Subject: Servo motor for feeder axes, 6,000 a year

Hello,

We build belt-driven feeder axes for one large packaging machine maker, who reopens our prices every year. The motor is our dearest bought item. We need a three-phase AC synchronous servo motor at €320 delivered for 6,000 a year.

It must give 0.7 N m continuously at 3000 rpm from our 400 V drives, and 3 N m for up to one second when the axis starts. The belt pulls with 225 N at the middle of the shaft end, and the shaft also sees 43 N along its axis. We want 20,000 hours from the bearings. Cogging above 2% of rated torque shows in the product spacing. The axes are horizontal, so no holding brake.

The machine fixes the mounting: IEC FF100 pattern, flange 88 mm square, spigot 80 j6 and 3 mm high, four M6 screws on a 100 mm circle, shaft end 14 k6 x 30, plain, with an M5 centre thread. The screws go in from the motor's side. Behind the mounting face we have 210 mm without the mating plugs, and above the shaft axis 90 mm with plugs and cables. The motor rides on a carriage, so 2.8 kg is the limit.

Our cable sets end in an M23 eight-pin power plug and a 16 mm twelve-pin signal plug. The fitter decides on site whether each cable leaves forward, rearward or to a side. The drive reads serial absolute position within one turn, at least 20 bits, on 5 V, and has an input for a winding temperature sensor.

The motor works in air from -15 to 40 °C, in dust and splashes (IP54), bolted to an aluminium plate of about 250 x 250 x 6 mm.

Please tell us what you can offer.

Regards,
Purchasing, feeder axes

The designer's answer:

**What the belt and the cycle ask**

The output is 0.7 N m x 314 rad/s = 220 W. Three cases size the motor: continuous torque sets the heat, the 3 N m start sets the magnets and wire, and the belt sets the shaft and bearings. The price counts against anything that adds coils, tools or handling.

**Torque from a small rotor**

1. **Four poles and six tooth coils.** Eight poles on nine teeth would allow a thinner yoke, but need half as many coils again and twice the magnets. At €320, six coils win. The rotor is 31.4 mm over its magnets and 32 mm long, so rated torque asks 0.7 / (2 x rotor volume) = 14 kPa of shear in the air gap.

2. **A toothed star inside a yoke ring.** A one-piece stator is wound by needle through its slot openings, which fills about 40% of the coil room with copper. Here the coils are wound on open bobbins, pushed onto the star's teeth from outside, and the star slides into the yoke. Each coil has 430 turns of 0.224 mm wire, which is 58% copper. Loss at 0.48 A is 3 x 0.48² x 42 ohm x 1.4 (hot) = 41 W; at 40% fill it would be 59 W. The price of this is precise layer winding, because the room is nearly full.

3. **Two rotor packs, 15° apart.** Four poles and six teeth cog twelve times a turn, every 30°. Half a period between the packs cancels most of it. The poles sit 7.5° off the keys, so the rear pack is the front pack turned over: one stamping tool, no skewed magnets.

4. **Magnets under a glass bandage.** Eight N45UH arcs, 2.7 mm thick, are glued between pips. Each 6.5 g magnet pulls with only 9 N at 3000 rpm; the 0.3 mm bandage guards against a failed bond. Running clearance is 0.5 mm.

**Getting the heat to the plate**

5. **Aluminium frame, stator shrunk in.** The yoke is 0.1 mm larger than its seat. About 0.05 mm of fit goes at 80 °C, so a 3 mm dowel takes the torque: 3 N m at 33.6 mm radius is 89 N. Cast iron would add about 1.8 kg to some 1.1 kg of frame parts and break the 2.8 kg limit.

6. **An extruded housing between cast ends.** A cast barrel would need another die set. An extrusion gives the corner channels and key slot free, and can be sawn to other lengths. The shields and cover are A356 from gravity dies, which suit the solid 11 mm flange and 6,000 a year.

**Carrying the belt**

7. **Bearings 88 mm apart between centres.** The belt acts 29.5 mm ahead of the front centre, so the front bearing carries 225 x 117.5 / 88 = 300 N and the rear 75 N. The front is a 6202, the rear a 6002. A 12 mm rear journal would leave about 1.4 mm of steel between its circlip groove and the encoder's taper; 15 mm leaves 2.8 mm.

8. **The rear bearing is fixed.** A circlip holds its inner ring and a plate clamps its outer ring, so the shaft grows toward the output and not into the encoder. A wave washer preloads the front with about 90 N (estimate).

9. **Shaft in C45.** Bending stress is highest at the front journal's relief: 6.3 N m on 14.6 mm gives 21 MPa. The 3 N m adds 6 MPa of shear at the output's relief.

10. **No rubbing shaft seal.** It would take torque and add heat. The front bearing's low-friction seal closes the opening.

**Cables that leave any way**

11. **Two bought angled receptacles that swivel.** A straight receptacle, its plug and the cable's bend wouldn't fit in the 51.5 mm between the body's top and the height limit. Each elbow turns 300°. They stand 30.5 mm apart across the motor, so one nose passes beside the other. The signal nose reaches 43.5 mm, so its axis may lie at most 166 mm behind the mounting face; it lies at 140.5.

12. **A bought optical encoder, single-turn, 25 bits.** It seats on a 1:10 taper under one M5 screw; a spring plate stops its body from turning.

13. **A passive ring board joins the coils.** It carries keyed, latching headers for the phases and the silicon temperature sensor, which is bedded between two coil ends. The leads run round the rear bearing's boss, behind a cast guard that keeps them off the shaft. Their loop lets the rear shield lift 50 mm. Earth has its own screw in the rear shield. Six encoder leads run through the cover.

**Making it**

- Housing: extruded 6063-T6, sawn, both registers and the stator's seat bored in one chucking.
- Shields and cover: gravity die cast with draft, then turned, milled, drilled and painted. The mounting face stays bare.
- Yoke, star and rotor sheets: stamped from 0.5 mm M400-50A with bonding varnish, baked into packs.
- Bobbins: PBT-GF30, moulded with side slides, so the winding window has draft.
- Slot liners: class F laminate of aramid paper and PET film, die cut and folded hot. Plain PET isn't class F.
- Shaft: turned, keyways milled, seats ground with a relief at each shoulder.
- Balance rings: turned 6061. Bearing retainer: stamped S355, zinc plated.

**Putting it together**

1. Wind the coils and push them onto the star. Slide the star into the yoke, then fit liners, sensor and board, and impregnate.
2. Press the rings and packs onto the shaft, glue the magnets, wind the bandage and balance. Add the front bearing and front shield.
3. On the bench, fit the rear bearing, retainer, power receptacle and leads to the rear shield.
4. Heat the housing and drop the stator in from the rear. Latch the plugs and close the rear shield.
5. Push the rotor in from the front. A mandrel in the encoder's taper runs in the rear bearing before the magnets reach the iron. Tighten the front screws and fit the circlip.
6. Fit the encoder, plug in the leads from the cover's receptacle, then close the cover. Stick a hot-surface sign on each side of the housing.

For service, four M3 screws and two pry notches free the cover and open the way to the encoder.

**Check against the request**

- 0.7 N m at 3000 rpm, 400 V: to be tested. The estimated hot spot is 130 °C in air of 40 °C, 25 K under the drive's trip.
- 3 N m for one second: to be tested. At 2.2 A the wire gains about 19 K a second (56 A/mm², wire at 75 °C). With a trip at 130 °C, a start straight after long full load might stop the axis. Hot wire gains more, some 22 K, and 130 + 22 = 152 °C: the manual therefore sets the drive's trip at 155 °C, the limit of class F wire, which also frees the continuous torque. It also has the drive end the peak after 1.1 s, at 130 + 24 = 154 °C. The 3 K left after one second, and the 1 K after 1.1 s, rest on the estimated 130 °C, and the magnets' new outline (see cogging) may use them up, so the start has to be tried from full heat. Whether the bobbins and the board's headers last at that heat has to be tested. Nor does 3 N m last up to 3000 rpm: a phase would need about 143 V against the magnets and 2.2 x 42 x 1.4 = 129 V in the wire, and 400 V gives it 231 V. The buyer has to say up to what speed the start needs it; for 3000 rpm the coils need fewer turns of thicker wire.
- 225 N radial, 43 N axial: met. Tripled for the relief's notch, the shaft's 21 MPa is 63 MPa, against a fatigue strength of about 250 MPa for C45. The bearing life is below.
- 20,000 h: met by rating. The rear bearing, the shorter-lived of the two, sees 75 N radial and 133 N axial, about 275 N equivalent; (5600 / 275)³ million turns is 47,000 h. Grease life is to be tested.
- Cogging under 2%: missed under load. Cogging itself is to be tested; estimate under 1%. Under load the torque also ripples, by an estimated 3.5% either way, which may show in the spacing too. The magnets' outline has to be worked out anew to bring this under 2%, which may cost some torque and add heat.
- No brake: met.
- Mounting: met in pattern, flange, spigot height (3 mm), shaft length, M5 centre thread and size bands. Bands that start at -9 µm on the spigot and at 0 on the shaft end would fall 2 µm below j6 and 1 µm below k6, so they run from -7 to +12 µm and from +1 to +12 µm.
- Screws from the motor's side: met. They are laid into the channels from the side. The rear shield's corner overlaps a straight key by about 1 mm, so the fitter needs a ball-ended one.
- 210 mm behind the face: met, 184 with the signal elbow rearward; the body ends at 161.
- 90 mm above the axis: met, 79. The power plug's axis lies at 64.5, so the plug may be 51 mm across.
- 2.8 kg: estimate 2.4 to 2.5, to be weighed.
- Plugs, position signal and sensor input: met in pins, 5 V and 25 bits. The drive's serial protocol and sensor type aren't given, so we have to ask for both.
- Cable directions: both elbows turn to all four, but each has its full swing only with the other turned outward. Forward, the power nose ends 57.5 mm behind the mounting plate; whether its plug and the cable's bend fit there is to be tested. An M23 plug leaves little of that for the bend, so we need the cable set's sizes; if it doesn't fit, the power receptacle has to move back.
- IP54: to be tested. The shaft opening is the weak spot; if it leaks, it has to take a lip seal after all.
- -15 to 40 °C: to be tested. The housing reaches about 80 °C. That burns at a touch, so the housing carries a hot-surface sign on each side, and the manual says to let the motor cool before anyone handles it.
- €320: not costed, which has to be done before we offer. Six coils, one rotor stamping, the extruded housing and bought receptacles serve it.

I haven't yet worked out the magnets' new outline, so the model that follows doesn't have it. That holds up its release.

design.py (build123d, millimetres) builds the pieces and their assembly, and ends with product, the parts list, where each made piece names the folder of its shop programs. Its other words: bodies: what moves as one, the first standing still; joins: how the copies of a body hold; joints: a tree, each at 0 in the pose drawn; after: joints that move first; holds_by: the pair that keeps a setting, or hand, or load; flexible: thin and springy; stops: copies that meet at the end of a range; cables: drawn only; order: each copy with the way it comes from, and how far; show: about six seconds of the product at work; stands: false if it is held, hung or bolted down; mounted: what a wall, door or bench holds; carries: the load of its use; yearly: how many are made in a year; spec: the ratings, loads, sizes and flows of such a product; drives: what moves each axis; tolerances: datums, sizes and fits that matter, by piece. Part 1 of 3:

FILE: design.py
"""AC synchronous servo motor: 88 mm flange, four poles, 0.7 N m at 3000 rpm on 400 V.

The motor's own frame has Z along the shaft toward its free end, Y toward the connectors
and z = 0 at the flange face. Each piece has its origin on the face that it seats on.
"""
from math import atan, cos, degrees, hypot, radians, sin, tan

from build123d import *


# Flange and shaft end: bolt circle and 80 j6 spigot of IEC 60072 FF100 with holes for M6, shaft 14 k6 x 30
FLANGE, FLANGE_CORNER_D, FLANGE_T = 88, 115, 11
BOLT_CIRCLE, BOLT_HOLE = 100, 6.6
SPIGOT_D, SPIGOT_H, SPIGOT_CHAMFER = 80, 3, 0.7
RELIEF_W, RELIEF_DEPTH = 1.2, 0.3
RECESS_D, RECESS_FLOOR, RECESS_DRAFT = 70.5, -4, 4
HUB_D, HUB_FACE, HUB_PAD_D, HUB_PAD_H = 41, -1, 35, 0.2
OPENING_D = 24  # left open: this version has no oil seal, and the bearing's own seal closes it
OUTPUT_D, OUTPUT_L = 14.01, 30  # with its band, 14 k6

# Body
BODY, BODY_CORNER_D = 77, 96
HOUSING_L, REAR_L, COVER_L = 74, 35, 41
CHANNEL, CHANNEL_R, RIDGE_R = 29, 5.5, 3.5
COVER_TOP, COVER_EDGE_R, COVER_DRAFT = 38, 2.5, 0.75
COVER_FLOOR_T, COVER_ROOM_D = 3, 69.5
STOCK, CORE_DRAFT, CAST_R = 1.1, 2.5, 2  # machining stock, inside draft and inside radius of the die castings
CHAMFER = 0.5
PRY_AT, PRY_W, PRY_DEPTH, PRY_H = 18, 10, 3, 1.5  # two notches under the cover take a screwdriver's blade
SIGN_W, SIGN_T = 30, 0.2  # a hot-surface sign on each side of the housing, which reaches 80 C

# Registers between the four sections, each with an O-ring 69 x 1.5 that is fitted with silicone grease
REGISTER_D, REGISTER_PLAY, REGISTER_L, REGISTER_BORE_L, REGISTER_ID = 72, 0.03, 5, 5.5, 66
REGISTER_R = (REGISTER_D - REGISTER_PLAY) / 2
SEAL_BORE, SEAL_CORD, GROOVE_D, GROOVE_W, GROOVE_FROM = 69, 1.5, 69.6, 2, 1.5
LEAD_IN_L, LEAD_IN_R = 1.1, 0.5

# Screws: size: pitch, clearance hole
THREADS = {2.5: (0.45, 2.9), 3: (0.5, 3.4), 4: (0.7, 4.5), 5: (0.8, 5.5)}
FRONT_SCREW_GRID, FRONT_SINK_D, FRONT_SINK = (70, 49.5), 8, 4.5
REAR_SCREW_GRID, REAR_SINK_D, REAR_GRIP = (66, 47), 7.5, 7
BODY_SCREW_L, BODY_THREAD_L = 16, 11
COVER_SCREW_CIRCLE, COVER_SINK_D = 80, 6.5
COVER_GRIP, COVER_SCREW_L, COVER_THREAD_L = 14, 20, 7
SMALL_SCREW_L, SMALL_THREAD_L, TAB_THREAD_L = 8, 5.3, 8.5
EARTH_R, EARTH_ANGLE, EARTH_SEAT, EARTH_SPOT_D, EARTH_SCREW_L = 26, 100, -15, 9.5, 8
LUG_T, LUG_L, LUG_BARREL_R, LOCK_WASHER_T = 0.8, 11, 1.5, 0.8
CLIP_R, CLIP_ANGLE, CLIP_SEAT, CLIP_W, CLIP_T, CLIP_BORE, CLIP_REACH = 23.5, 30, -14.5, 6, 0.5, 3.2, 5.3  # holds the harness to the web

# Bearings, greased, C3, with low-friction seals: bore, outside, width, outside of the inner ring
FRONT_BEARING, REAR_BEARING, ENCODER_BEARING = (15, 35, 11, 21.4), (15, 32, 9, 20.4), (12, 21, 5, 14.9)
FRONT_BEARING_Z, REAR_BEARING_Z = -9, -98  # their front faces
JOURNAL_FIT, BORE_FIT = 0.01, 0.01  # with their bands, k5 and H6 within two microns
WAVE_GAP, WAVE_T, WAVE_D, WAVE_BORE, WAVES = 1.5, 0.4, 34.5, 28, 3
FRONT_BOSS_D, FRONT_WEB_T, FRONT_RIBS, FRONT_RIB_TOP, RIB_T = 43, 3.5, 6, -13, 3
REAR_BOSS_D, WEB_FRONT, WEB_T, LIP_T, PAD_D = 40, -17, 4, 4, 51
GUARD_D, GUARD_T, GUARD_END = 32.6, 3.2, 3.5  # a sleeve on the rear boss keeps the leads off the shaft
CLAMP_GAP = 0.3  # the outer ring stands proud of its boss, so that the retainer bears on it alone; its screws take 0.5 N m
RETAINER_T, RETAINER_BORE, RETAINER_CIRCLE, RETAINER_LOBE_R, RETAINER_SCREW_L, RETAINER_THREAD_L = 3.04, 27, 41, 5, 10, 7.5
RETAINER_ANGLES = (0, 120, 240)
CIRCLIP_T, CIRCLIP_GROOVE_D, CIRCLIP_GROOVE_W = 1, 14.3, 1.1  # DIN 471 - 15 x 1

# Stator: six tooth coils; warm, the shaft gives 0.7 N m at 3000 rpm and 0.48 A (12 A/mm2, 41 W in the copper), and 3 N m at 2.2 A
TURNS, WIRE_D, COIL_OHMS = 430, 0.224, 21
SHEET, SHEETS, STACK_FRONT = 0.5, 64, -31
STACK = SHEET * SHEETS
TEETH, STATOR_D, STATOR_BORE, SHRINK_FIT = 6, 68, 33, 0.1  # at the loosest limits, 0.02 of the fit is left at the housing's 80 C
STATOR_KEY, STATOR_KEY_R, STATOR_KEY_ANGLE, NOTCH_PLAY, KEY_SLOT_PLAY = (3, 20), 33.6, 300, 0.15, 0.4  # a dowel clocks the stator and takes its torque
PROFILE_BORE, STATOR_RELIEF_D = 66, 69
TOOTH_W, SHOE_FLAT, YOKE_FLAT, TOOTH_TIP, TOOTH_PLAY, SLOT_R = 10, 18, 25.5, 27, 0.15, 2
TIP_PLAY = 0.02  # the star slides into the yoke; resin fills this play, and the shrunk housing takes up half of it
NOTCH_W, BRIDGE = 3, 0.6
BOBBIN_PLAY, BOBBIN_END_PLAY, BOBBIN_WALL, BOBBIN_CHEEK, BOBBIN_DRAFT = 0.1, 0.3, 0.9, 1.15, 0.6
BOBBIN_H = YOKE_FLAT - SHOE_FLAT - 2 * BOBBIN_PLAY
INNER_CHEEK, OUTER_CHEEK = (20, STACK + 12, 4.8), (27.3, STACK + 18.5, 8.4)  # width, length, corner radius
NOSE_L, NOSE_TIP_W, STOP_RIB_X, STOP_RIB_T = 6, 7, 5.9, 1
BAR_W, BAR_H, STANDOFF_W = 13, 3.2, 2.4
BAR_FROM, PIN_FROM, BAR_TO, BOARD_SEAT = (STACK / 2 + beyond for beyond in (7, 7.8, 11.3, 12.8))
PIN_D, PIN_L, PIN_PITCH, PIN_FIT = 1, 8, 7, 0.01
PIN_Z = BOBBIN_H - BOBBIN_CHEEK + BAR_H / 2
PIN_R = SHOE_FLAT + BOBBIN_PLAY + PIN_Z
# A liner closes each coil side and laps both cheeks: from wire to iron it is 3.5 or more along any way
LINER_T, LINER_R, LINER_LAP, LINER_L, LINER_PLAY, REBATE = 0.25, 0.3, 3, STACK + 8, 0.02, 0.2
SENSOR_D, SENSOR_L, SENSOR_R, SENSOR_BEYOND, SENSOR_BED = 2.8, 4.5, 22.6, 5.5, (3.8, 3.4, 6)  # in the wedge between the ends of two coils
BOARD_D, BOARD_BORE, BOARD_T, BOARD_ANGLE, BOARD_PIN_HOLE, HEADER_HOLE = 65, 36, 1.6, 120, 1.3, 1.02
PHASE_AT, SENSOR_AT, SENSOR_PAD_R = (25, 90), (24, 150), 30  # on the board: radius, angle

# Headers and latching plugs, Micro-Fit 3.0; the phase header has every second way empty
WAY_PITCH, HEADER_H, HEADER_FLOOR, HEADER_PIN_D, HEADER_PIN = 3, 9.9, 3.4, 0.7, (-3.2, 8)  # the pins run from under the board into the plug
PLUG_H, PLUG_NOSE, PLUG_PLAY, SOCKET_D, SOCKET_SUNK, LATCH_W, CATCH = 7.7, 6.3, 0.1, 1.8, 2.5, 3, 0.5
PHASE_HEADER, PHASE_PLUG, PHASE_PEG = (13.15, 6.9), (9.85, 6.85), (6, 2.44, 1.02)  # width, depth; a peg's x, y and hole
SENSOR_HEADER, SENSOR_PLUG, SENSOR_PEG = (9.65, 4.4), (6.85, 4.3), (4.5, -1.96, 1.27)
PHASE_WAYS = [(-WAY_PITCH, -WAY_PITCH / 2), (0, WAY_PITCH / 2), (WAY_PITCH, -WAY_PITCH / 2)]
SENSOR_WAYS = [(-WAY_PITCH / 2, 0), (WAY_PITCH / 2, 0)]

# Rotor: two packs, each with four arc magnets, under a glass bandage
POLES, PACKS, MAGNET_ARC, MAGNET_BORE, MAGNET_D, GLUE_GAP, BANDAGE_T, BANDAGE_LAP = 4, 2, 82, 26, 31.4, 0.05, 0.3, 2
SKEW = 15  # between the packs, half a period of the cogging, which leaves under 1% of the rated torque
PACK = STACK / PACKS
MAGNET_L, PIP_W, PIP_H = PACK - 0.5, 1.6, 1  # the magnets go in even if a pack is one sheet short
CORE_BORE, CORE_FIT, RING_FIT = 18, 0.02, 0.04  # the sheets see 200 MPa; the aluminium rings keep 0.02 at 100 C
KEYS, KEY_W, KEY_DEPTH, KEY_PLAY = 2, 4, 1, 0.15  # opposite each other, so that they balance
RING_T, RING_HOLES, RING_HOLE_D, RING_HOLE_DEPTH, RING_HOLE_CIRCLE = 4, 12, 3, 3, 24.5  # 2.5 g mm a ring, for balancing to G2.5
COLLAR_D, NECK_D, LAND_UNDER, UNDERCUT_W, UNDERCUT_DEPTH = 20, 17, 0.1, 1.3, 0.2
SHAFT_END = -113
TAPER_D, TAPER, TAPER_L = 9.25, 1 / 10, 11  # the encoder makers' taper 9.25, 1:10; its screw takes 5 N m
TAPER_BAND = 0.015  # plus or minus on the diameter: a plug gauge enters to within 0.15, and the encoder's coupling takes 0.5
TAPER_THREAD_L, OUTPUT_THREAD_L, CENTRE_D = 10, 12.5, 6.5  # centre thread DIN 332 - M5

# Encoder, from the shaft's rear end
ENCODER_D, ENCODER_NECK_D, ENCODER_PLATE, ENCODER_BACK, ENCODER_BOARD_T = 56, 28, -10, -28, 1.2
ENCODER_BEARINGS_Z, ENCODER_DISC_Z, ENCODER_DISC_D, ENCODER_SCREW_Z, ENCODER_SCREW_L = (-8, -19), -24, 46, -26, 45
TAB_CIRCLE, TAB_T, TAB_W, TAB_LUG_W = 63, 0.3, 9, 7
ENCODER_SOCKET, ENCODER_SOCKET_AT = (14, 5, 5), (16, 290)  # radius, angle

# Connectors: M23 power and 16 mm feedback, both on the 25 mm flange with screws on a 20 mm square
BASE, BASE_SCREWS, BASE_CORNER_T, BASE_SEAL_BORE, BASE_SEAL_DEPTH = 25, 20, 3.5, 16, 1.2
POWER_AT, FEEDBACK_AT = (15, -97.5), (-15.5, -140.5)  # across and along the motor
POWER_YAW, FEEDBACK_YAW = 175, 0
POWER_SWING, FEEDBACK_SWING, STOP_ARC = (-270, 30), (-290, 10), 30
POWER_WAY, FEEDBACK_WAY, WAY_FLOOR, SLEEVE_L, SLEEVE_WALL = 12, 10, 22, 10, 0.7
POWER_SEAT, POWER_AXIS, POWER_BARREL_D, POWER_BARREL_END, POWER_BACK, POWER_TOP = 12.5, 26, 26.4, 22, 15, 40.5
POWER_NOSE_D, POWER_NOSE_BORE, POWER_NOSE_END, POWER_THREAD_D = 21.2, 19.4, 40, 23  # M23 x 1
FLUTE_D, FLUTE_ANGLE, CREST_R = 5.5, 130, 20  # a flute at each back corner of the power elbow passes a screw and its driver
POWER_PIN_R, POWER_PIN_TAIL, POWER_PIN_TIP = 5.3, 11, 37
PHASE_PIN_ANGLES, SIGNAL_PIN_ANGLES = (-65, 0, 65), (120, 158, 202, 240)
FEEDBACK_SEAT, FEEDBACK_AXIS, FEEDBACK_BARREL_D, FEEDBACK_BARREL_END, FEEDBACK_BACK, FEEDBACK_TOP = 8.3, 11.3, 18.4, 33, 11.5, 20.5
FEEDBACK_NOSE_D, FEEDBACK_NOSE_BORE, FEEDBACK_NOSE_END = 16, 13.6, 43.5
FEEDBACK_PINS, FEEDBACK_PIN_R, FEEDBACK_PIN_TAIL, FEEDBACK_PIN_TIP = 12, 4.6, 27, 41.5
POWER_NECK_R, FEEDBACK_NECK_R, SWIVEL_PLAY, SNAP_WIRE, SNAP_AT = 8.5, 6.5, 0.05, 0.7, 2.05
GRIP = 0.02  # interference of the plugs, sleeves, inserts and contacts

# Places along the shaft
HOUSING_Z = -FLANGE_T
REAR_Z = HOUSING_Z - HOUSING_L
COVER_Z = REAR_Z - REAR_L
STACK_BACK, STACK_MIDDLE = STACK_FRONT - STACK, STACK_FRONT - STACK / 2
FRONT_BOSS_END = FRONT_BEARING_Z - FRONT_BEARING[2]
FRONT_LIP = FRONT_BEARING_Z + WAVE_GAP
REAR_SEAT = REAR_BEARING_Z - REAR_Z  # in the rear shield; the bearing goes in from the encoder's side
REAR_BOSS_TOP, REAR_BOSS_FACE = REAR_SEAT + LIP_T, REAR_SEAT - REAR_BEARING[2] + CLAMP_GAP  # in the rear shield
REAR_END = -REAR_L - REGISTER_L  # in the rear shield
STATOR_STOP, STATOR_SEAT_END = STACK_FRONT - HOUSING_Z, STACK_BACK - HOUSING_Z - 2  # in the housing
CORE_SEAT_FROM, CORE_SEAT_TO = STACK_FRONT + RING_T, STACK_BACK - RING_T - 1
CIRCLIP_Z = REAR_BEARING_Z - REAR_BEARING[2]
BOARD_Z = STACK_MIDDLE - BOARD_SEAT
TOOTH_ANGLES = [k * 360 / TEETH for k in range(TEETH)]


def slope(angle):
    return tan(radians(angle))


def polar(r, angle):
    return r * cos(radians(angle)), r * sin(radians(angle))


def grid(width, height, centre=(0, 0)):
    return [(centre[0] + i * width / 2, centre[1] + k * height / 2) for i, k in ((1, 1), (-1, 1), (-1, -1), (1, -1))]


def diagonals(circle):
    return [polar(circle / 2, 45 + 90 * k) for k in range(4)]


RETAINER_HOLES = [polar(RETAINER_CIRCLE / 2, a) for a in RETAINER_ANGLES]
TAB_HOLES = [polar(TAB_CIRCLE / 2, a) for a in (0, 180)]
EARTH_HOLE, CLIP_HOLE = polar(EARTH_R, EARTH_ANGLE), polar(CLIP_R, CLIP_ANGLE)


def outline(*corners, on=Plane.XZ):
    """A closed outline; a corner's third number is its radius. On Plane.XZ it is a half section (r, z)."""
    with BuildSketch() as sketch:
        Polygon(*[c[:2] for c in corners], align=None)
        for corner in corners:
            if len(corner) > 2:
                fillet(sketch.vertices().sort_by_distance((*corner[:2], 0))[0], corner[2])
    return on * sketch.sketch


def along_x(*corners, height):
    """A half section (x, r) about a line along X at that height."""
    return outline(*corners, on=Plane.XZ.shift_origin((0, 0, height)))


def nose_axis(height):
    return Axis((0, 0, height), (1, 0, 0))


def tap_drill(size):
    return size - THREADS[size][0]


def drill_depth(size, thread_length):
    return thread_length + 2 * THREADS[size][0]


def tapped_hole(size, length):
    """The room of a blind thread and its drill, from z = 0 down."""
    r, depth = tap_drill(size) / 2, drill_depth(size, length)
    with BuildPart() as hole:
        revolve(outline((0, 0), (size / 2, 0), (size / 2, -length), (r, -length), (r, -depth), (0, -depth - r / slope(59))), Axis.Z)
    return hole.part


def register_spigot(face, way):
    """Corners of a spigot with its O-ring groove, from the joint face to its end; way is +1 or -1 along Z."""
    r, root = REGISTER_R, GROOVE_D / 2
    steps = [(r, 0), (r, GROOVE_FROM), (root, GROOVE_FROM), (root, GROOVE_FROM + GROOVE_W), (r, GROOVE_FROM + GROOVE_W),
             (r, REGISTER_L - CHAMFER), (r - CHAMFER, REGISTER_L)]
    return [(x, face + way * h) for x, h in steps]


def register_bore(face, way):
    """Corners of a register bore with the O-ring's lead-in, from the joint face inward."""
    r = REGISTER_D / 2
    return [(r + LEAD_IN_R, face), (r, face + way * LEAD_IN_L), (r, face + way * REGISTER_BORE_L)]


def rib(width, floor, top, length):
    """A drafted rib with filleted roots, from the axis outward along X."""
    root, way = width / 2 + abs(top - floor) * slope(CORE_DRAFT), 1 if top > floor else -1
    half = [(root + 2, floor - way), (root + 2, floor), (root, floor, 1), (width / 2, top, 0.6)]
    with BuildPart() as part:
        extrude(outline(*half, *[(-c[0], *c[1:]) for c in half[::-1]], on=Plane.YZ), length, dir=(1, 0, 0))
    return part.part


def wall_boss(width, floor, top):
    """A drafted boss with a round nose at the origin, running along X into a wall."""
    with BuildPart() as part:
        with BuildSketch(Plane.XY.offset(top)):
            SlotCenterPoint((5, 0), (0, 0), width)
        extrude(amount=abs(top - floor) + 1, dir=(0, 0, 1 if floor > top else -1), taper=-CORE_DRAFT)
    return part.part


# ---------------------------------------------------------------- front shield

def front_recess():
    """The cast recess round the hub."""
    wall, hub = lambda z: RECESS_D / 2 + (z - SPIGOT_H) * slope(RECESS_DRAFT), HUB_D / 2
    top, pad = SPIGOT_H + 2, HUB_FACE + HUB_PAD_H
    with BuildPart() as room:
        revolve(outline((0, top), (wall(top), top), (wall(RECESS_FLOOR), RECESS_FLOOR, 1),
                        (hub + (HUB_FACE - RECESS_FLOOR) * slope(2 * RECESS_DRAFT), RECESS_FLOOR, 1), (hub, HUB_FACE, 0.6),
                        (HUB_PAD_D / 2 + HUB_PAD_H, HUB_FACE), (HUB_PAD_D / 2, pad), (0, pad)), Axis.Z)
    return room.part


def front_pockets():
    """The cast pockets between bearing boss, ribs and spigot"""
    floor, out, draft = RECESS_FLOOR - FRONT_WEB_T, FRONT_BOSS_END - 2, slope(CORE_DRAFT)
    wall = lambda z: REGISTER_ID / 2 - (z - HOUSING_Z + REGISTER_L) * draft
    boss = lambda z: FRONT_BOSS_D / 2 + (z - FRONT_BOSS_END) * draft
    with BuildPart() as room:
        revolve(outline((boss(out), out), (boss(floor), floor, CAST_R), (wall(floor), floor, CAST_R), (wall(out), out)), Axis.Z)
        with PolarLocations(0, FRONT_RIBS, start_angle=30):
            add(rib(RIB_T, floor, FRONT_RIB_TOP, REGISTER_D / 2), mode=Mode.SUBTRACT)
    return room.part


def make_front_shield():
    bore, spigot, corner = (FRONT_BEARING[1] + BORE_FIT) / 2, SPIGOT_D / 2, FLANGE_CORNER_D / 2
    with BuildPart() as shield:
        revolve(outline((OPENING_D / 2, SPIGOT_H), (spigot - SPIGOT_CHAMFER, SPIGOT_H), (spigot, SPIGOT_H - SPIGOT_CHAMFER),
                        (spigot, -RELIEF_DEPTH), (spigot + RELIEF_W, -RELIEF_DEPTH), (spigot + RELIEF_W, 0), (corner, 0),
                        (corner, -FLANGE_T + CHAMFER), (corner - CHAMFER, -FLANGE_T), *register_spigot(-FLANGE_T, -1),
                        (REGISTER_ID / 2 - 2, -FLANGE_T - REGISTER_L), (REGISTER_ID / 2 - 2, FRONT_BOSS_END),
                        (bore + CHAMFER, FRONT_BOSS_END), (bore, FRONT_BOSS_END + CHAMFER), (bore, FRONT_LIP),
                        (OPENING_D / 2, FRONT_LIP)), Axis.Z)
        Box(FLANGE, FLANGE, 4 * FLANGE_T, mode=Mode.INTERSECT)
        add([front_recess(), front_pockets()], mode=Mode.SUBTRACT)
        with Locations(*diagonals(BOLT_CIRCLE)):
            Hole(BOLT_HOLE / 2)
        with Locations(*grid(*FRONT_SCREW_GRID)):
            Hole(THREADS[4][1] / 2, FLANGE_T)
            Hole(FRONT_SINK_D / 2, FRONT_SINK)
    return shield.part


# ---------------------------------------------------------------- housing

def key_slot(width, toward):
    """A slot with its round end at the stator's key; it runs outward (+1) or inward (-1)."""
    with BuildSketch() as slot:
        SlotCenterPoint(polar(STATOR_KEY_R + toward * 2, STATOR_KEY_ANGLE), polar(STATOR_KEY_R, STATOR_KEY_ANGLE), width)
    return slot.sketch


def housing_profile():
    """The extruded section: a channel at each corner lets a key reach the mounting bolts."""
    h = BODY / 2
    quarter = [(h, CHANNEL, RIDGE_R), (CHANNEL, CHANNEL, CHANNEL_R), (CHANNEL, h, RIDGE_R)]
    corners = []
    for _ in range(4):
        corners += quarter
        quarter = [(-y, x, r) for x, y, r in quarter]
    with BuildSketch() as section:
        add(outline(*corners, on=Plane.XY))
        Circle(PROFILE_BORE / 2, mode=Mode.SUBTRACT)
        add(key_slot(STATOR_KEY[0] + KEY_SLOT_PLAY, -1), mode=Mode.SUBTRACT)
    return section.sketch


def make_housing():
    seat = STATOR_D / 2
    with BuildPart() as housing:
        extrude(housing_profile(), HOUSING_L, dir=(0, 0, -1))
        # registers, the stator's shoulder and seat, and the relief that it drops through
        revolve(outline((0, 0), *register_bore(0, -1), (PROFILE_BORE / 2 - 1, -REGISTER_BORE_L), (PROFILE_BORE / 2 - 1, STATOR_STOP),
                        (seat, STATOR_STOP), (seat, STATOR_SEAT_END), (STATOR_RELIEF_D / 2, STATOR_SEAT_END - 2),
                        (STATOR_RELIEF_D / 2, REGISTER_BORE_L - HOUSING_L), *register_bore(-HOUSING_L, 1)[::-1], (0, -HOUSING_L)),
                Axis.Z, mode=Mode.SUBTRACT)
        with Locations(*grid(*FRONT_SCREW_GRID)):
            add(tapped_hole(4, BODY_THREAD_L), mode=Mode.SUBTRACT)
        with Locations(*[(x, y, -HOUSING_L) for x, y in grid(*REAR_SCREW_GRID)]):
            add(tapped_hole(4, BODY_THREAD_L), rotation=(180, 0, 0), mode=Mode.SUBTRACT)
    return housing.part


# ---------------------------------------------------------------- rear shield

POWER_SCREW_BOSS = (POWER_AT[0] - BASE_SCREWS / 2, BODY / 2 - 6)  # backs the inner connector screws


def guard_bore(z):
    return GUARD_D / 2 - GUARD_T + (z - GUARD_END) * slope(CORE_DRAFT)


def rear_lead_room():
    """The cast room in front of the web, round the bearing boss and its guard and inside them"""
    top, draft, lip = REGISTER_L + 2, slope(CORE_DRAFT), REAR_SEAT - STOCK
    wall = lambda z: REGISTER_ID / 2 + (z - REGISTER_L) * slope(2)
    with BuildPart() as room:
        revolve(outline((0, top), (wall(top), top), (wall(WEB_FRONT), WEB_FRONT, CAST_R),
                        (REAR_BOSS_D / 2 + (REAR_BOSS_TOP - WEB_FRONT) * draft, WEB_FRONT, CAST_R), (REAR_BOSS_D / 2, REAR_BOSS_TOP, 1),
                        (GUARD_D / 2 + (GUARD_END - REAR_BOSS_TOP) * draft, REAR_BOSS_TOP, 1.5), (GUARD_D / 2, GUARD_END, 1),
                        (guard_bore(GUARD_END), GUARD_END, 1), (guard_bore(lip), lip), (0, lip)), Axis.Z)
        with Locations(*[(x, y, REAR_BOSS_TOP) for x, y in RETAINER_HOLES]):
            Cone(4.4, 4, REAR_BOSS_TOP - WEB_FRONT + 1, align=(Align.CENTER, Align.CENTER, Align.MAX), mode=Mode.SUBTRACT)
        for width, height, angle in ((EARTH_SPOT_D - 2, EARTH_SEAT + STOCK, EARTH_ANGLE), (CLIP_W + 1.5, CLIP_SEAT, CLIP_ANGLE)):  # pads of the lug and the clip
            with PolarLocations(REAR_BOSS_D / 2 - 2, 1, start_angle=angle):
                add(rib(width, WEB_FRONT, height, (REGISTER_D - REAR_BOSS_D) / 2), mode=Mode.SUBTRACT)
        with Locations(POWER_SCREW_BOSS):
            add(wall_boss(5.5, WEB_FRONT, 1), rotation=(0, 0, 90), mode=Mode.SUBTRACT)
    return room.part


def rear_encoder_room():
    """The cast room behind the web, with the retainer's pad and two bosses for the encoder's tabs"""
    out, floor, pad = REAR_END - 2, WEB_FRONT - WEB_T, REAR_BOSS_FACE - STOCK
    wall = lambda z: REGISTER_ID / 2 - (z - REAR_END) * slope(CORE_DRAFT)
    with BuildPart() as room:
        revolve(outline((0, out), (wall(out), out), (wall(floor), floor, CAST_R), (PAD_D / 2 + 0.3, floor, 1), (PAD_D / 2, pad), (0, pad)), Axis.Z)
        with PolarLocations(TAB_CIRCLE / 2 + 0.5, 2):
            add(wall_boss(TAB_LUG_W, floor, out - 1), mode=Mode.SUBTRACT)
        with Locations(POWER_SCREW_BOSS):
            add(wall_boss(5.5, floor, POWER_AT[1] - REAR_Z - BASE_SCREWS / 2 - 3.5), rotation=(0, 0, 90), mode=Mode.SUBTRACT)
    return room.part


def make_rear_shield():
    bore, corner, reach = (REAR_BEARING[1] + BORE_FIT) / 2, BODY_CORNER_D / 2, PAD_D / 2 + 1
    top = Plane((POWER_AT[0], BODY / 2, POWER_AT[1] - REAR_Z), x_dir=(1, 0, 0), z_dir=(0, 1, 0))
    with BuildPart() as shield:
        revolve(outline((0, REGISTER_L), *register_spigot(0, 1)[::-1], (corner, 0), (corner, -REAR_L),
                        *register_spigot(-REAR_L, -1), (0, REAR_END)), Axis.Z)
        Box(BODY, BODY, 3 * REAR_L, mode=Mode.INTERSECT)
        add([rear_lead_room(), rear_encoder_room()], mode=Mode.SUBTRACT)
        # the bearing's seat and the faced pad
        revolve(outline((0, REAR_SEAT), (bore, REAR_SEAT), (bore, REAR_BOSS_FACE + CHAMFER), (bore + CHAMFER, REAR_BOSS_FACE),
                        (reach, REAR_BOSS_FACE), (reach, REAR_END), (0, REAR_END)), Axis.Z, mode=Mode.SUBTRACT)
        with Locations(*[(x, y, REAR_BOSS_FACE) for x, y in RETAINER_HOLES]):
            add(tapped_hole(3, RETAINER_THREAD_L), rotation=(180, 0, 0), mode=Mode.SUBTRACT)
        with Locations((*EARTH_HOLE, EARTH_SEAT)):
            Cylinder(EARTH_SPOT_D / 2, 2, align=(Align.CENTER, Align.CENTER, Align.MIN), mode=Mode.SUBTRACT)
            Hole(2, EARTH_SEAT - REAR_BOSS_FACE + STOCK)
        with Locations((*CLIP_HOLE, CLIP_SEAT)):
            Hole(1.25, CLIP_SEAT - REAR_BOSS_FACE + STOCK)
        with Locations(*[(x, y, -REAR_L) for x, y in grid(*REAR_SCREW_GRID)]):
            Hole(THREADS[4][1] / 2, REAR_L)
            Hole(REAR_SINK_D / 2, REAR_L - REAR_GRIP)
        with Locations(*[(x, y, -REAR_L) for x, y in diagonals(COVER_SCREW_CIRCLE)]):
            add(tapped_hole(3, COVER_THREAD_L), rotation=(180, 0, 0), mode=Mode.SUBTRACT)
        with Locations(*[(x, y, REAR_END) for x, y in TAB_HOLES]):
            add(tapped_hole(2.5, TAB_THREAD_L), rotation=(180, 0, 0), mode=Mode.SUBTRACT)
        with Locations(top):
            Hole(POWER_WAY / 2, BODY / 2 - WAY_FLOOR)
            with GridLocations(BASE_SCREWS, BASE_SCREWS, 2, 2):
                add(tapped_hole(2.5, SMALL_THREAD_L), mode=Mode.SUBTRACT)
    return shield.part


# ---------------------------------------------------------------- cover

def cover_skin():
    """The outside as cast; it has stock on the joint face and on the connector's side."""
    lean, length = slope(COVER_DRAFT), COVER_L + STOCK
    with BuildPart() as skin:
        with BuildSketch(Plane.XY.offset(STOCK)):
            with Locations((0, STOCK / 2)):
                Rectangle(BODY, BODY + STOCK)
        extrude(amount=length, dir=(0, 0, -1), taper=COVER_DRAFT)
        revolve(outline((0, STOCK), (BODY_CORNER_D / 2, STOCK), (BODY_CORNER_D / 2 - length * lean, -COVER_L), (0, -COVER_L)), Axis.Z, mode=Mode.INTERSECT)
        fillet(skin.edges().group_by(Axis.Z)[0], COVER_EDGE_R)
    return skin.part


def cover_room():
    """The cast room for the encoder"""
    floor = COVER_FLOOR_T - COVER_L
    wall = lambda z: COVER_ROOM_D / 2 + (z + REGISTER_BORE_L) * slope(1.6)
    with BuildPart() as room:
        revolve(outline((0, 2), (wall(2), 2), (wall(floor), floor, CAST_R), (0, floor)), Axis.Z)
        with Locations((FEEDBACK_AT[0] + BASE_SCREWS / 2, COVER_TOP - 5.2)):  # backs the inner connector screws
            add(wall_boss(5.5, floor, -REGISTER_BORE_L - 1), rotation=(0, 0, 90), mode=Mode.SUBTRACT)
    return room.part


def make_cover():
    top = Plane((FEEDBACK_AT[0], COVER_TOP, FEEDBACK_AT[1] - COVER_Z), x_dir=(1, 0, 0), z_dir=(0, 1, 0))
    with BuildPart() as cover:
        add(cover_skin())
        split(bisect_by=Plane.XY, keep=Keep.BOTTOM)
        split(bisect_by=top, keep=Keep.BOTTOM)
        add(cover_room(), mode=Mode.SUBTRACT)
        revolve(outline((0, 0), *register_bore(0, -1), (0, -REGISTER_BORE_L)), Axis.Z, mode=Mode.SUBTRACT)
        with Locations(*[(x, y, -COVER_L) for x, y in diagonals(COVER_SCREW_CIRCLE)]):
            Hole(THREADS[3][1] / 2, COVER_L)
            Hole(COVER_SINK_D / 2, COVER_L - COVER_GRIP)
        with BuildSketch():
            with Locations((PRY_AT, -BODY / 2), (-PRY_AT, -BODY / 2)):
                SlotOverall(PRY_W + 2 * PRY_DEPTH, 2 * PRY_DEPTH)
        extrude(amount=-PRY_H, mode=Mode.SUBTRACT)
        with Locations(top):
            Hole(FEEDBACK_WAY / 2, COVER_TOP - WAY_FLOOR)
            with GridLocations(BASE_SCREWS, BASE_SCREWS, 2, 2):
                add(tapped_hole(2.5, SMALL_THREAD_L), mode=Mode.SUBTRACT)
    return cover.part


# ---------------------------------------------------------------- shaft and rotor

FRONT_JOURNAL, REAR_JOURNAL, CORE_SEAT = FRONT_BEARING[0] + JOURNAL_FIT, REAR_BEARING[0] + JOURNAL_FIT, CORE_BORE + CORE_FIT
FRONT_LAND, REAR_LAND = FRONT_BEARING[0] - LAND_UNDER, REAR_BEARING[0] - LAND_UNDER
KEYWAY_END, RING_BORE = STACK_FRONT + 0.5, CORE_SEAT - RING_FIT


def undercut(d, shoulder, way):
    """Corners of the grinding relief at a shoulder, from the shoulder outward along Z."""
    root, end = d / 2 - UNDERCUT_DEPTH, shoulder + way * UNDERCUT_W
    return [(root, shoulder), (root, end), (d / 2, end)]


def make_shaft():
    taper_end = SHAFT_END + TAPER_L
    with BuildPart() as shaft:
        revolve(outline(
            (0, OUTPUT_L), (OUTPUT_D / 2 - 1, OUTPUT_L), (OUTPUT_D / 2, OUTPUT_L - 1), *undercut(OUTPUT_D, 0, 1)[::-1],
            (FRONT_LAND / 2, 0), (FRONT_LAND / 2, FRONT_LIP), (FRONT_JOURNAL / 2, FRONT_LIP - CHAMFER),
            *undercut(FRONT_JOURNAL, FRONT_BOSS_END, 1)[::-1], (COLLAR_D / 2, FRONT_BOSS_END), (COLLAR_D / 2, CORE_SEAT_FROM),
            *undercut(CORE_SEAT, CORE_SEAT_FROM, -1), (CORE_SEAT / 2, CORE_SEAT_TO + CHAMFER),
            (NECK_D / 2, CORE_SEAT_TO - 1), (NECK_D / 2, REAR_BEARING_Z), *undercut(REAR_JOURNAL, REAR_BEARING_Z, -1),
            (REAR_JOURNAL / 2, CIRCLIP_Z), (CIRCLIP_GROOVE_D / 2, CIRCLIP_Z), (CIRCLIP_GROOVE_D / 2, CIRCLIP_Z - CIRCLIP_GROOVE_W),
            (REAR_LAND / 2, CIRCLIP_Z - CIRCLIP_GROOVE_W), (REAR_LAND / 2, SHAFT_END + 0.4), (REAR_LAND / 2 - 0.4, SHAFT_END),
            (TAPER_D / 2, SHAFT_END), ((TAPER_D - TAPER_L * TAPER) / 2, taper_end), (0, taper_end)), Axis.Z)
        with Locations((0, 0, taper_end)):
            add(tapped_hole(5, TAPER_THREAD_L), rotation=(180, 0, 0), mode=Mode.SUBTRACT)
        with Locations((0, 0, OUTPUT_L)):
            add(tapped_hole(5, OUTPUT_THREAD_L), mode=Mode.SUBTRACT)
        revolve(outline((0, OUTPUT_L), (CENTRE_D / 2, OUTPUT_L), (0, OUTPUT_L - CENTRE_D / 2 / slope(30))), Axis.Z, mode=Mode.SUBTRACT)
        for k in range(KEYS):  # keyways of the rotor packs, open along the neck
            with BuildSketch(Plane.XZ.rotated((0, 0, k * 360 / KEYS)).offset(KEY_DEPTH - CORE_BORE / 2)):
                SlotCenterPoint((0, (KEYWAY_END + REAR_BEARING_Z) / 2), (0, KEYWAY_END), KEY_W)
            extrude(amount=-2 * KEY_DEPTH, mode=Mode.SUBTRACT)
    return shaft.part


def make_rotor_lamination():
    """Its poles lie half of the skew off its keys; the rear pack goes on turned over."""
    rim = MAGNET_BORE / 2 - GLUE_GAP
    with BuildPart() as sheet:
        with BuildSketch():
            Circle(rim)
            with PolarLocations(rim, POLES, start_angle=45 + SKEW / 2):  # pips that space the magnets
                RectangleRounded(2 * PIP_H, PIP_W, 0.3)
            Circle(CORE_BORE / 2, mode=Mode.SUBTRACT)
            with PolarLocations(CORE_BORE / 2, KEYS, start_angle=90):
                RectangleRounded(2 * (KEY_DEPTH - KEY_PLAY), KEY_W - KEY_PLAY, 0.3)
        extrude(amount=SHEET)
    return sheet.part


def make_magnet():
    with BuildPart() as magnet:
        revolve(outline((MAGNET_BORE / 2, 0), (MAGNET_D / 2, 0), (MAGNET_D / 2, MAGNET_L), (MAGNET_BORE / 2, MAGNET_L)), Axis.Z, MAGNET_ARC)
    return magnet.part


def make_bandage():
    with BuildPart() as bandage:
        Cylinder(MAGNET_D / 2 + BANDAGE_T, STACK + 2 * BANDAGE_LAP)
        Hole(MAGNET_D / 2)
    return bandage.part


def make_balance_ring():
    """Closes the magnet stack; its pockets take the balancing putty."""
    bore, rim = RING_BORE / 2, MAGNET_D / 2
    with BuildPart() as ring:
        revolve(outline((bore + 0.3, 0), (rim, 0), (rim, RING_T - CHAMFER), (rim - CHAMFER, RING_T), (bore + 0.3, RING_T),
                        (bore, RING_T - 0.3), (bore, 0.3)), Axis.Z)
        with Locations((0, 0, RING_T)), PolarLocations(RING_HOLE_CIRCLE / 2, RING_HOLES):
            Hole(RING_HOLE_D / 2, RING_HOLE_DEPTH)
    return ring.part


def make_bearing_retainer():
    with BuildPart() as plate:
        with BuildSketch() as shape:
            Circle(REAR_BOSS_D / 2 - 0.5)
            with Locations(*RETAINER_HOLES):
                Circle(RETAINER_LOBE_R)
            fillet([v for v in shape.vertices() if abs(Vector(v).length - REAR_BOSS_D / 2 + 0.5) < 0.01], 4)
            Circle(RETAINER_BORE / 2, mode=Mode.SUBTRACT)
        extrude(amount=RETAINER_T)
        with Locations(*RETAINER_HOLES):
            Hole(THREADS[3][1] / 2)
    return plate.part


# ---------------------------------------------------------------- stator

def make_star_lamination():
    """Six teeth, joined at the bore by thin bridges."""
    with BuildPart() as sheet:
        with BuildSketch():
            RegularPolygon(SHOE_FLAT, TEETH, major_radius=False, rotation=30)
            with PolarLocations(TOOTH_TIP - TIP_PLAY, TEETH):
                RectangleRounded(TOOTH_TIP / 2, TOOTH_W, 0.5, align=(Align.MAX, Align.CENTER))
            with PolarLocations(STATOR_BORE / 2 + BRIDGE, TEETH, start_angle=30):
                RectangleRounded(5, NOTCH_W, 0.5, align=(Align.MIN, Align.CENTER), mode=Mode.SUBTRACT)
            Circle(STATOR_BORE / 2, mode=Mode.SUBTRACT)
        extrude(amount=SHEET)
    return sheet.part


def make_yoke_lamination():
    with BuildPart() as sheet:
        with BuildSketch():
            Circle((STATOR_D + SHRINK_FIT) / 2)
            add(key_slot(STATOR_KEY[0] + NOTCH_PLAY, 1), mode=Mode.SUBTRACT)
            with BuildSketch(mode=Mode.SUBTRACT) as room:
                RegularPolygon(YOKE_FLAT, TEETH, major_radius=False, rotation=30)
                fillet(room.vertices(), SLOT_R)
            with PolarLocations(TOOTH_TIP, TEETH):  # seats of the teeth
                RectangleRounded(4, TOOTH_W + TOOTH_PLAY, 0.3, align=(Align.MAX, Align.CENTER), mode=Mode.SUBTRACT)
        extrude(amount=SHEET)
    return sheet.part


TUBE_X, TUBE_Y = TOOTH_W / 2 + BOBBIN_PLAY + BOBBIN_WALL, STACK / 2 + BOBBIN_END_PLAY + BOBBIN_WALL


def bobbin_tube():
    """What the wire lies on; its ends are roofed for the draft of the mould's slides."""
    roof = TUBE_Y + TUBE_X * slope(1)
    return outline((0, roof), (-TUBE_X, TUBE_Y, 0.8), (-TUBE_X, -TUBE_Y, 0.8), (0, -roof), (TUBE_X, -TUBE_Y, 0.8), (TUBE_X, TUBE_Y, 0.8), on=Plane.XY)


def bobbin_window(reach):
    """The winding window's section, which opens toward both sides by its draft."""
    low, high, draft = BOBBIN_CHEEK, BOBBIN_H - BOBBIN_CHEEK, reach * slope(BOBBIN_DRAFT)
    return outline((0, low), (reach, low - draft), (reach, high + draft), (0, high), (-reach, high + draft), (-reach, low - draft))


def bobbin_nose():
    """A prow in line with the tooth's tip, which leads it into its seat in the yoke."""
    root, rise = -STACK / 2 - BOBBIN_END_PLAY - 0.1, TOOTH_TIP - TIP_PLAY - YOKE_FLAT + BOBBIN_PLAY
    half = [(TOOTH_W / 2, root), (TOOTH_W / 2, root - 1), (NOSE_TIP_W / 2, root - NOSE_L)]
    with BuildPart() as nose:
        extrude(outline(*half, *[(-x, y) for x, y in half[::-1]], on=Plane.XY), rise, dir=(0, 0, 1))
        extrude(outline((root + 1, 0), (root + 1, rise), (root - 1, rise), (root - NOSE_L, 0), on=Plane.YZ), TOOTH_W, both=True, mode=Mode.INTERSECT)
    return nose.part


def make_bobbin():
    """Z runs out along the tooth, Y toward the rear."""
    with BuildPart() as bobbin:
        with BuildSketch():
            RectangleRounded(*INNER_CHEEK)
        extrude(amount=BOBBIN_CHEEK)
        with BuildSketch(Plane.XY.offset(BOBBIN_H - BOBBIN_CHEEK)):
            RectangleRounded(*OUTER_CHEEK)
        extrude(amount=BOBBIN_CHEEK)
        with BuildSketch(Plane.XY.offset(BOBBIN_H - BOBBIN_CHEEK)):  # terminal bar, and the stand-off that the board rests on
            with Locations((0, BAR_FROM)):
                RectangleRounded(BAR_W, BAR_TO - BAR_FROM, 0.5, align=(Align.CENTER, Align.MIN))
                RectangleRounded(STANDOFF_W, BOARD_SEAT - BAR_FROM, 0.3, align=(Align.CENTER, Align.MIN))
            with GridLocations(2 * STOP_RIB_X, 0, 2, 1), Locations((0, STACK / 2)):  # these ribs stop on the yoke's face and set the star's depth
                Rectangle(STOP_RIB_T, BAR_FROM + 1 - STACK / 2, align=(Align.CENTER, Align.MIN))
        extrude(amount=BAR_H)
        with Locations((0, 0, BOBBIN_H)):
            add(bobbin_nose())
        for cheek, z in ((INNER_CHEEK, 0), (OUTER_CHEEK, BOBBIN_H)):  # rebates for the liners
            with Locations((cheek[0] / 2, 0, z), (-cheek[0] / 2, 0, z)):
                Box(2 * (LINER_LAP + 0.3), cheek[1], 2 * REBATE, mode=Mode.SUBTRACT)
        extrude(bobbin_window(OUTER_CHEEK[0] / 2 + 0.5), BOARD_SEAT + 1, both=True, mode=Mode.SUBTRACT)
        extrude(bobbin_tube(), BOBBIN_H, dir=(0, 0, 1))
        with BuildSketch(Plane.XY.offset(BOBBIN_H)):
            Rectangle(TOOTH_W + 2 * BOBBIN_PLAY, STACK + 2 * BOBBIN_END_PLAY)
        extrude(amount=BOBBIN_H, dir=(0, 0, -1), taper=-BOBBIN_DRAFT, mode=Mode.SUBTRACT)
        with Locations(Plane((0, BAR_TO, PIN_Z), x_dir=(1, 0, 0), z_dir=(0, 1, 0))), GridLocations(PIN_PITCH, 0, 2, 1):
            Hole((PIN_D - PIN_FIT) / 2, BAR_TO - PIN_FROM)
    return bobbin.part


def make_coil():
    """Wound in layers, within the cheeks; the copper fills 58% of this room."""
    inner, outer, height = INNER_CHEEK[0] / 2, OUTER_CHEEK[0] / 2, BOBBIN_H - 2 * BOBBIN_CHEEK
    build = inner - TUBE_X
    with BuildPart() as coil:
        with BuildSketch(Plane.XY.offset(BOBBIN_CHEEK)):
            RectangleRounded(2 * inner, 2 * (TUBE_Y + build), build + 0.8)
        extrude(amount=height, taper=-degrees(atan((outer - inner) / height)))
        extrude(bobbin_tube(), BOBBIN_H, dir=(0, 0, 1), mode=Mode.SUBTRACT)
    return coil.part


def make_terminal_pin():
    with BuildPart() as pin:
        Cylinder(PIN_D / 2, PIN_L, align=(Align.CENTER, Align.CENTER, Align.MIN))
        chamfer(pin.edges().filter_by(GeomType.CIRCLE), 0.2)
    return pin.part


def liner_corners(out):
    """The liner's inner face, or what lies that far outside it, as (x, z) on the bobbin; its web lies along the middle of the slot."""
    lean = 180 / TEETH
    web = lambda z: (SHOE_FLAT + BOBBIN_PLAY + z) * slope(lean) - (LINER_T + LINER_PLAY - out) / cos(radians(lean))
    low, high = REBATE - out, BOBBIN_H - REBATE + out
    return [(INNER_CHEEK[0] / 2 - LINER_LAP, low), (web(low), low, LINER_R + out), (web(high), high, LINER_R + out), (OUTER_CHEEK[0] / 2 - LINER_LAP, high)]


def make_slot_liner():
    with BuildPart() as liner:
        extrude(outline(*liner_corners(0), *liner_corners(LINER_T)[::-1]), LINER_L / 2, both=True)
    return liner.part


def make_temperature_sensor():
    """X runs outward, toward its leads."""
    with BuildPart() as sensor:
        revolve(along_x((0, 0), (0, SENSOR_D / 2, 1), (SENSOR_L, SENSOR_D / 2), (SENSOR_L, 0), height=0), Axis.X)
    return sensor.part


def on_tooth(angle):
    """A bobbin's place, from the middle of the stack."""
    return Rot(0, 0, angle) * Plane((SHOE_FLAT + BOBBIN_PLAY, 0, 0), x_dir=(0, -1, 0), z_dir=(1, 0, 0)).location


IN_SLOT = Plane((SENSOR_R, 0, -STACK / 2 - SENSOR_BEYOND), x_dir=(1, 0, 0), z_dir=(0, 1, 0)).location  # the sensor's; Y points to the rear


def make_sensor_bed():
    """Conductive epoxy, which ties the sensor to the wire of two phases."""
    coil, sensor = make_coil(), make_temperature_sensor()
    with BuildPart() as bed:
        with Locations((-0.2, LINER_L / 2 - STACK / 2 - SENSOR_BEYOND, 0)):
            Box(*SENSOR_BED, align=(Align.MIN, Align.MIN, Align.CENTER))
        with Locations(*[IN_SLOT.inverse() * on_tooth(side * 180 / TEETH) for side in (1, -1)]):
            add(coil, mode=Mode.SUBTRACT)
        add(sensor, mode=Mode.SUBTRACT)
    return bed.part

def on_board(r, angle, xy=(0, 0)):
    """A place on the board, with its Y outward."""
    return Rot(0, 0, angle - 90) * Pos(xy[0], r + xy[1])


def pegs(peg):
    return [(side * peg[0], peg[1]) for side in (1, -1)]


# The board faces the rear, so its X runs against the motor's.
BOARD_PINS = [tuple(on_board(PIN_R, 180 - a, (-side * PIN_PITCH / 2, 0)).position)[:2] for a in TOOTH_ANGLES for side in (1, -1)]


def make_winding_board():
    with BuildPart() as board:
        with BuildSketch():
            Circle(BOARD_D / 2)
            Circle(BOARD_BORE / 2, mode=Mode.SUBTRACT)
            with Locations(*BOARD_PINS):
                Circle(BOARD_PIN_HOLE / 2, mode=Mode.SUBTRACT)
            for place, ways in ((PHASE_AT, PHASE_WAYS), (SENSOR_AT, SENSOR_WAYS), ((SENSOR_PAD_R, SENSOR_AT[1]), SENSOR_WAYS)):
                with Locations(*[on_board(*place, xy) for xy in ways]):
                    Circle(HEADER_HOLE / 2, mode=Mode.SUBTRACT)
            for place, peg in ((PHASE_AT, PHASE_PEG), (SENSOR_AT, SENSOR_PEG)):
                with Locations(*[on_board(*place, xy) for xy in pegs(peg)]):
                    Circle(peg[2] / 2, mode=Mode.SUBTRACT)
        extrude(amount=BOARD_T)
    return board.part


def make_header_pin():
    with BuildPart() as pin:
        with BuildSketch(Plane.XY.offset(HEADER_PIN[0])):
            Circle((HEADER_PIN_D + GRIP) / 2)
        extrude(amount=HEADER_PIN[1] - HEADER_PIN[0])
        chamfer(pin.edges().filter_by(GeomType.CIRCLE), 0.15)
    return pin.part


def make_plug_contact():
    """Its crimp ends below the plug's back, which shrouds it."""
    r, bore, tip, end = (SOCKET_D + GRIP) / 2, HEADER_PIN_D / 2, 0.5 - PLUG_NOSE, PLUG_H - SOCKET_SUNK
    with BuildPart() as socket:
        revolve(outline((0, 0), (bore, 0), (bore, tip), (r, tip), (r, end), (0, end)), Axis.Z)
    return socket.part


def plug_nose(plug, grow=0.0):
    """The section that enters the header, keyed by its two cut corners."""
    x, y = plug[0] / 2 - 0.4 + grow, plug[1] / 2 - 0.7 + grow
    return outline((x, y), (-x, y), (-x, 0.7 - y), (0.7 - x, -y), (x - 0.7, -y), (x, 0.7 - y), on=Plane.XY)


def board_header(size, plug, ways, peg):
    side, catch = size[1] / 2, HEADER_H - 3
    with BuildPart() as header:
        Box(*size, HEADER_H, align=(Align.CENTER, Align.CENTER, Align.MIN))
        extrude(Plane.XY.offset(HEADER_FLOOR) * plug_nose(plug, PLUG_PLAY), HEADER_H, dir=(0, 0, 1), mode=Mode.SUBTRACT)
        extrude(outline((side, catch), (side + CATCH + PLUG_PLAY, catch), (side + CATCH + PLUG_PLAY, catch + 0.5), (side, catch + 2.5), on=Plane.YZ), 0.7, both=True)
        with Locations(*pegs(peg)):
            Cylinder(peg[2] / 2 - 0.05, 2.5, align=(Align.CENTER, Align.CENTER, Align.MAX))
        with Locations(*ways):
            Hole(HEADER_PIN_D / 2)
    return header.part


def latching_plug(size, header, ways):
    face, hook = header[1] / 2 + PLUG_PLAY, -3
    arm = face + CATCH + PLUG_PLAY
    with BuildPart() as plug:
        Box(*size, PLUG_H, align=(Align.CENTER, Align.CENTER, Align.MIN))
        extrude(plug_nose(size), PLUG_NOSE, dir=(0, 0, -1))
        extrude(outline((0, 4), (arm, 4), (arm, hook), (face, hook), (face, hook - 0.5), (arm, hook - 1.8), (arm + 0.9, hook - 1.8),
                        (arm + 0.9, 3), (arm + 2, PLUG_H), (arm + 1.1, PLUG_H), (arm + 0.5, 5.2), (0, 5.2), on=Plane.YZ), LATCH_W / 2, both=True)  # the latch and its lever
        with Locations(*ways):
            Hole(SOCKET_D / 2)
    return plug.part


def make_phase_header():
    return board_header(PHASE_HEADER, PHASE_PLUG, PHASE_WAYS, PHASE_PEG)


def make_phase_plug():
    return latching_plug(PHASE_PLUG, PHASE_HEADER, PHASE_WAYS)


def make_sensor_header():
    return board_header(SENSOR_HEADER, SENSOR_PLUG, SENSOR_WAYS, SENSOR_PEG)


def make_sensor_plug():
    return latching_plug(SENSOR_PLUG, SENSOR_HEADER, SENSOR_WAYS)


# ---------------------------------------------------------------- encoder, a bought unit

def make_encoder_shaft():
    cone, hub, disc = TAPER_L - 1, ENCODER_BEARING[0] / 2, ENCODER_DISC_Z
    with BuildPart() as shaft:
        revolve(outline((2.65, cone), ((TAPER_D - cone * TAPER) / 2, cone), (TAPER_D / 2, 0), (TAPER_D / 2, -1), (hub, -1), (hub, disc + 3),
                        (13, disc + 3), (13, disc + 1), (8, disc + 1), (8, disc - 2), (hub, disc - 2), (hub, ENCODER_BACK - 4),
                        (4.5, ENCODER_BACK - 4), (4.5, ENCODER_SCREW_Z), (2.65, ENCODER_SCREW_Z)), Axis.Z)
    return shaft.part


def make_encoder_disc():
    with BuildPart() as disc:
        Cylinder(ENCODER_DISC_D / 2, 1, align=(Align.CENTER, Align.CENTER, Align.MIN))
        Hole(8)
    return disc.part


def make_encoder_body():
    seat, neck, rim = ENCODER_BEARING[1] / 2, ENCODER_NECK_D / 2, ENCODER_D / 2
    first, second, width = *ENCODER_BEARINGS_Z, ENCODER_BEARING[2]
    with BuildPart() as body:
        revolve(outline((seat, -2.5), (neck, -2.5), (neck, ENCODER_PLATE), (neck + 4, ENCODER_PLATE), (neck + 4, second + width),
                        (rim, second + width, 1), (rim, ENCODER_BACK), (rim - 2.5, ENCODER_BACK), (rim - 2.5, second + 1.5), (neck, second + 1.5),
                        (neck, second - 0.5), (seat, second - 0.5), (seat, second + width), (seat - 1, second + width), (seat - 1, first), (seat, first)), Axis.Z)
    return body.part


def make_encoder_coupling():
    """Spring steel plate with two cranked, slotted tabs: stiff in turn, soft along and across the shaft."""
    tab, crank, end = COVER_Z - REGISTER_L - SHAFT_END, 27, TAB_CIRCLE / 2 + 3
    half = [(crank, ENCODER_PLATE), (crank, tab - TAB_T), (end, tab - TAB_T), (end, tab), (crank + TAB_T, tab), (crank + TAB_T, ENCODER_PLATE + TAB_T)]
    with BuildPart() as plate:
        extrude(outline(*half, *[(-x, z) for x, z in half[::-1]]), TAB_W / 2, both=True)
        with Locations((0, 0, ENCODER_PLATE)):
            Cylinder(24, TAB_T, align=(Align.CENTER, Align.CENTER, Align.MIN))
            Hole(ENCODER_NECK_D / 2)
        with BuildSketch():
            for start in (-70, 110):
                SlotArc(Edge.make_circle(20, start_angle=start, end_angle=start + 140), 2)
            with Locations(*TAB_HOLES):
                SlotOverall(5, THREADS[2.5][1], rotation=90)
        extrude(amount=2 * tab, mode=Mode.SUBTRACT)
    return plate.part


def make_encoder_board():
    with BuildPart() as board:
        Cylinder(ENCODER_D / 2, ENCODER_BOARD_T, align=(Align.CENTER, Align.CENTER, Align.MAX))
        Hole(8)
    return board.part


def make_encoder_chip():
    with BuildPart() as chip:
        Box(6, 9, 1.6, align=(Align.CENTER, Align.CENTER, Align.MAX))
        chamfer(chip.edges().group_by(Axis.Z)[0], 0.3)
    return chip.part


def make_encoder_lamp():
    with BuildPart() as lamp:
        Cylinder(2.5, 4.5, align=(Align.CENTER, Align.CENTER, Align.MAX))
        fillet(lamp.edges().sort_by(Axis.Z)[0], 1.5)
    return lamp.part


def make_encoder_socket():
    w, d, h = ENCODER_SOCKET
    with BuildPart() as socket:
        Box(d, w, h, align=(Align.CENTER, Align.CENTER, Align.MAX))
        with Locations((0, 0, -1)):
            Box(d - 1.2, w - 1.2, h, align=(Align.CENTER, Align.CENTER, Align.MAX), mode=Mode.SUBTRACT)
            with Locations((d / 2, 0, 0)):  # keyway
                Box(2, 3, h, align=(Align.CENTER, Align.CENTER, Align.MAX), mode=Mode.SUBTRACT)
    return socket.part


def make_encoder_plug():
    w, d, h = ENCODER_SOCKET
    with BuildPart() as plug:
        Box(d - 1.2 + GRIP, w - 1.2 + GRIP, h + 1, align=(Align.CENTER, Align.CENTER, Align.MAX))
        with Locations((d / 2 - 0.5, 0, 0)):  # key
            Box(1, 2.9, h + 1, align=(Align.CENTER, Align.CENTER, Align.MAX))
    return plug.part


# ---------------------------------------------------------------- connectors, bought units; X runs along the nose

def swivel_neck(seat, r, grow=0.0):
    """Half section of the neck that the elbow latches onto"""
    return outline((0, seat - 1), (r + grow, seat - 1), (r + grow, seat + 2.6 + grow), (r - 0.4 + grow, seat + 3 + grow), (0, seat + 3 + grow))


def stop_sector(seat, r, middle, arc, grow=0.0):
    """The swivel's stop lug, or the groove that it runs in"""
    start = Plane.XZ.rotated((0, 0, middle - arc / 2))
    with BuildPart() as sector:
        revolve(outline((r - 1, seat - 1), (r + 1.6 + grow, seat - 1), (r + 1.6 + grow, seat + 1.3 + grow), (r - 1, seat + 1.3 + grow), on=start), Axis.Z, arc)
    return sector.part


def snap_groove(seat, r):
    """The room of the snap ring, half in the neck and half in the elbow"""
    w, z = SNAP_WIRE / 2, seat + SNAP_AT
    return outline((r - w, z - w), (r + w + SWIVEL_PLAY, z - w), (r + w + SWIVEL_PLAY, z + w), (r - w, z + w))


def snap_ring(seat, r):
    with BuildPart() as ring:
        with BuildSketch(Plane.XZ):
            with Locations((r, seat + SNAP_AT)):
                Circle(SNAP_WIRE / 2)
        revolve(axis=Axis.Z, revolution_arc=335)
    return ring.part


def connector_base(block, collar_d, seat, neck_r, way, stop_at):
    with BuildPart() as base:
        with BuildSketch():
            RectangleRounded(BASE, BASE, 2.5)
        extrude(amount=block)
        Cylinder(collar_d / 2, seat, align=(Align.CENTER, Align.CENTER, Align.MIN))
        with BuildSketch(Plane.XY.offset(BASE_CORNER_T)):  # seats of the screw heads
            with GridLocations(BASE_SCREWS + 4, BASE_SCREWS + 4, 2, 2):
                RectangleRounded(9.6, 9.6, 2.8)
        extrude(amount=seat, mode=Mode.SUBTRACT)
        revolve(swivel_neck(seat, neck_r), Axis.Z)
        revolve(snap_groove(seat, neck_r), Axis.Z, mode=Mode.SUBTRACT)
        add(stop_sector(seat, neck_r, stop_at, STOP_ARC))
        Hole(way / 2)
        with GridLocations(BASE_SCREWS, BASE_SCREWS, 2, 2):
            Hole(THREADS[2.5][1] / 2)
        inner = BASE_SEAL_BORE / 2 - 0.25  # O-ring groove
        revolve(outline((inner, 0), (inner + GROOVE_W, 0), (inner + GROOVE_W, BASE_SEAL_DEPTH), (inner, BASE_SEAL_DEPTH)), Axis.Z, mode=Mode.SUBTRACT)
    return base.part


def swivel_room(seat, neck_r):
    with BuildPart() as room:
        revolve(swivel_neck(seat, neck_r, SWIVEL_PLAY), Axis.Z)
        revolve(snap_groove(seat, neck_r), Axis.Z)
        add(stop_sector(seat, neck_r, 0, 360 - STOP_ARC, 0.15))
    return room.part


def make_power_base():
    with BuildPart() as base:
        add(connector_base(10, BASE - 0.2, POWER_SEAT, POWER_NECK_R, POWER_WAY + 1, POWER_YAW + sum(POWER_SWING) / 2))
    return base.part
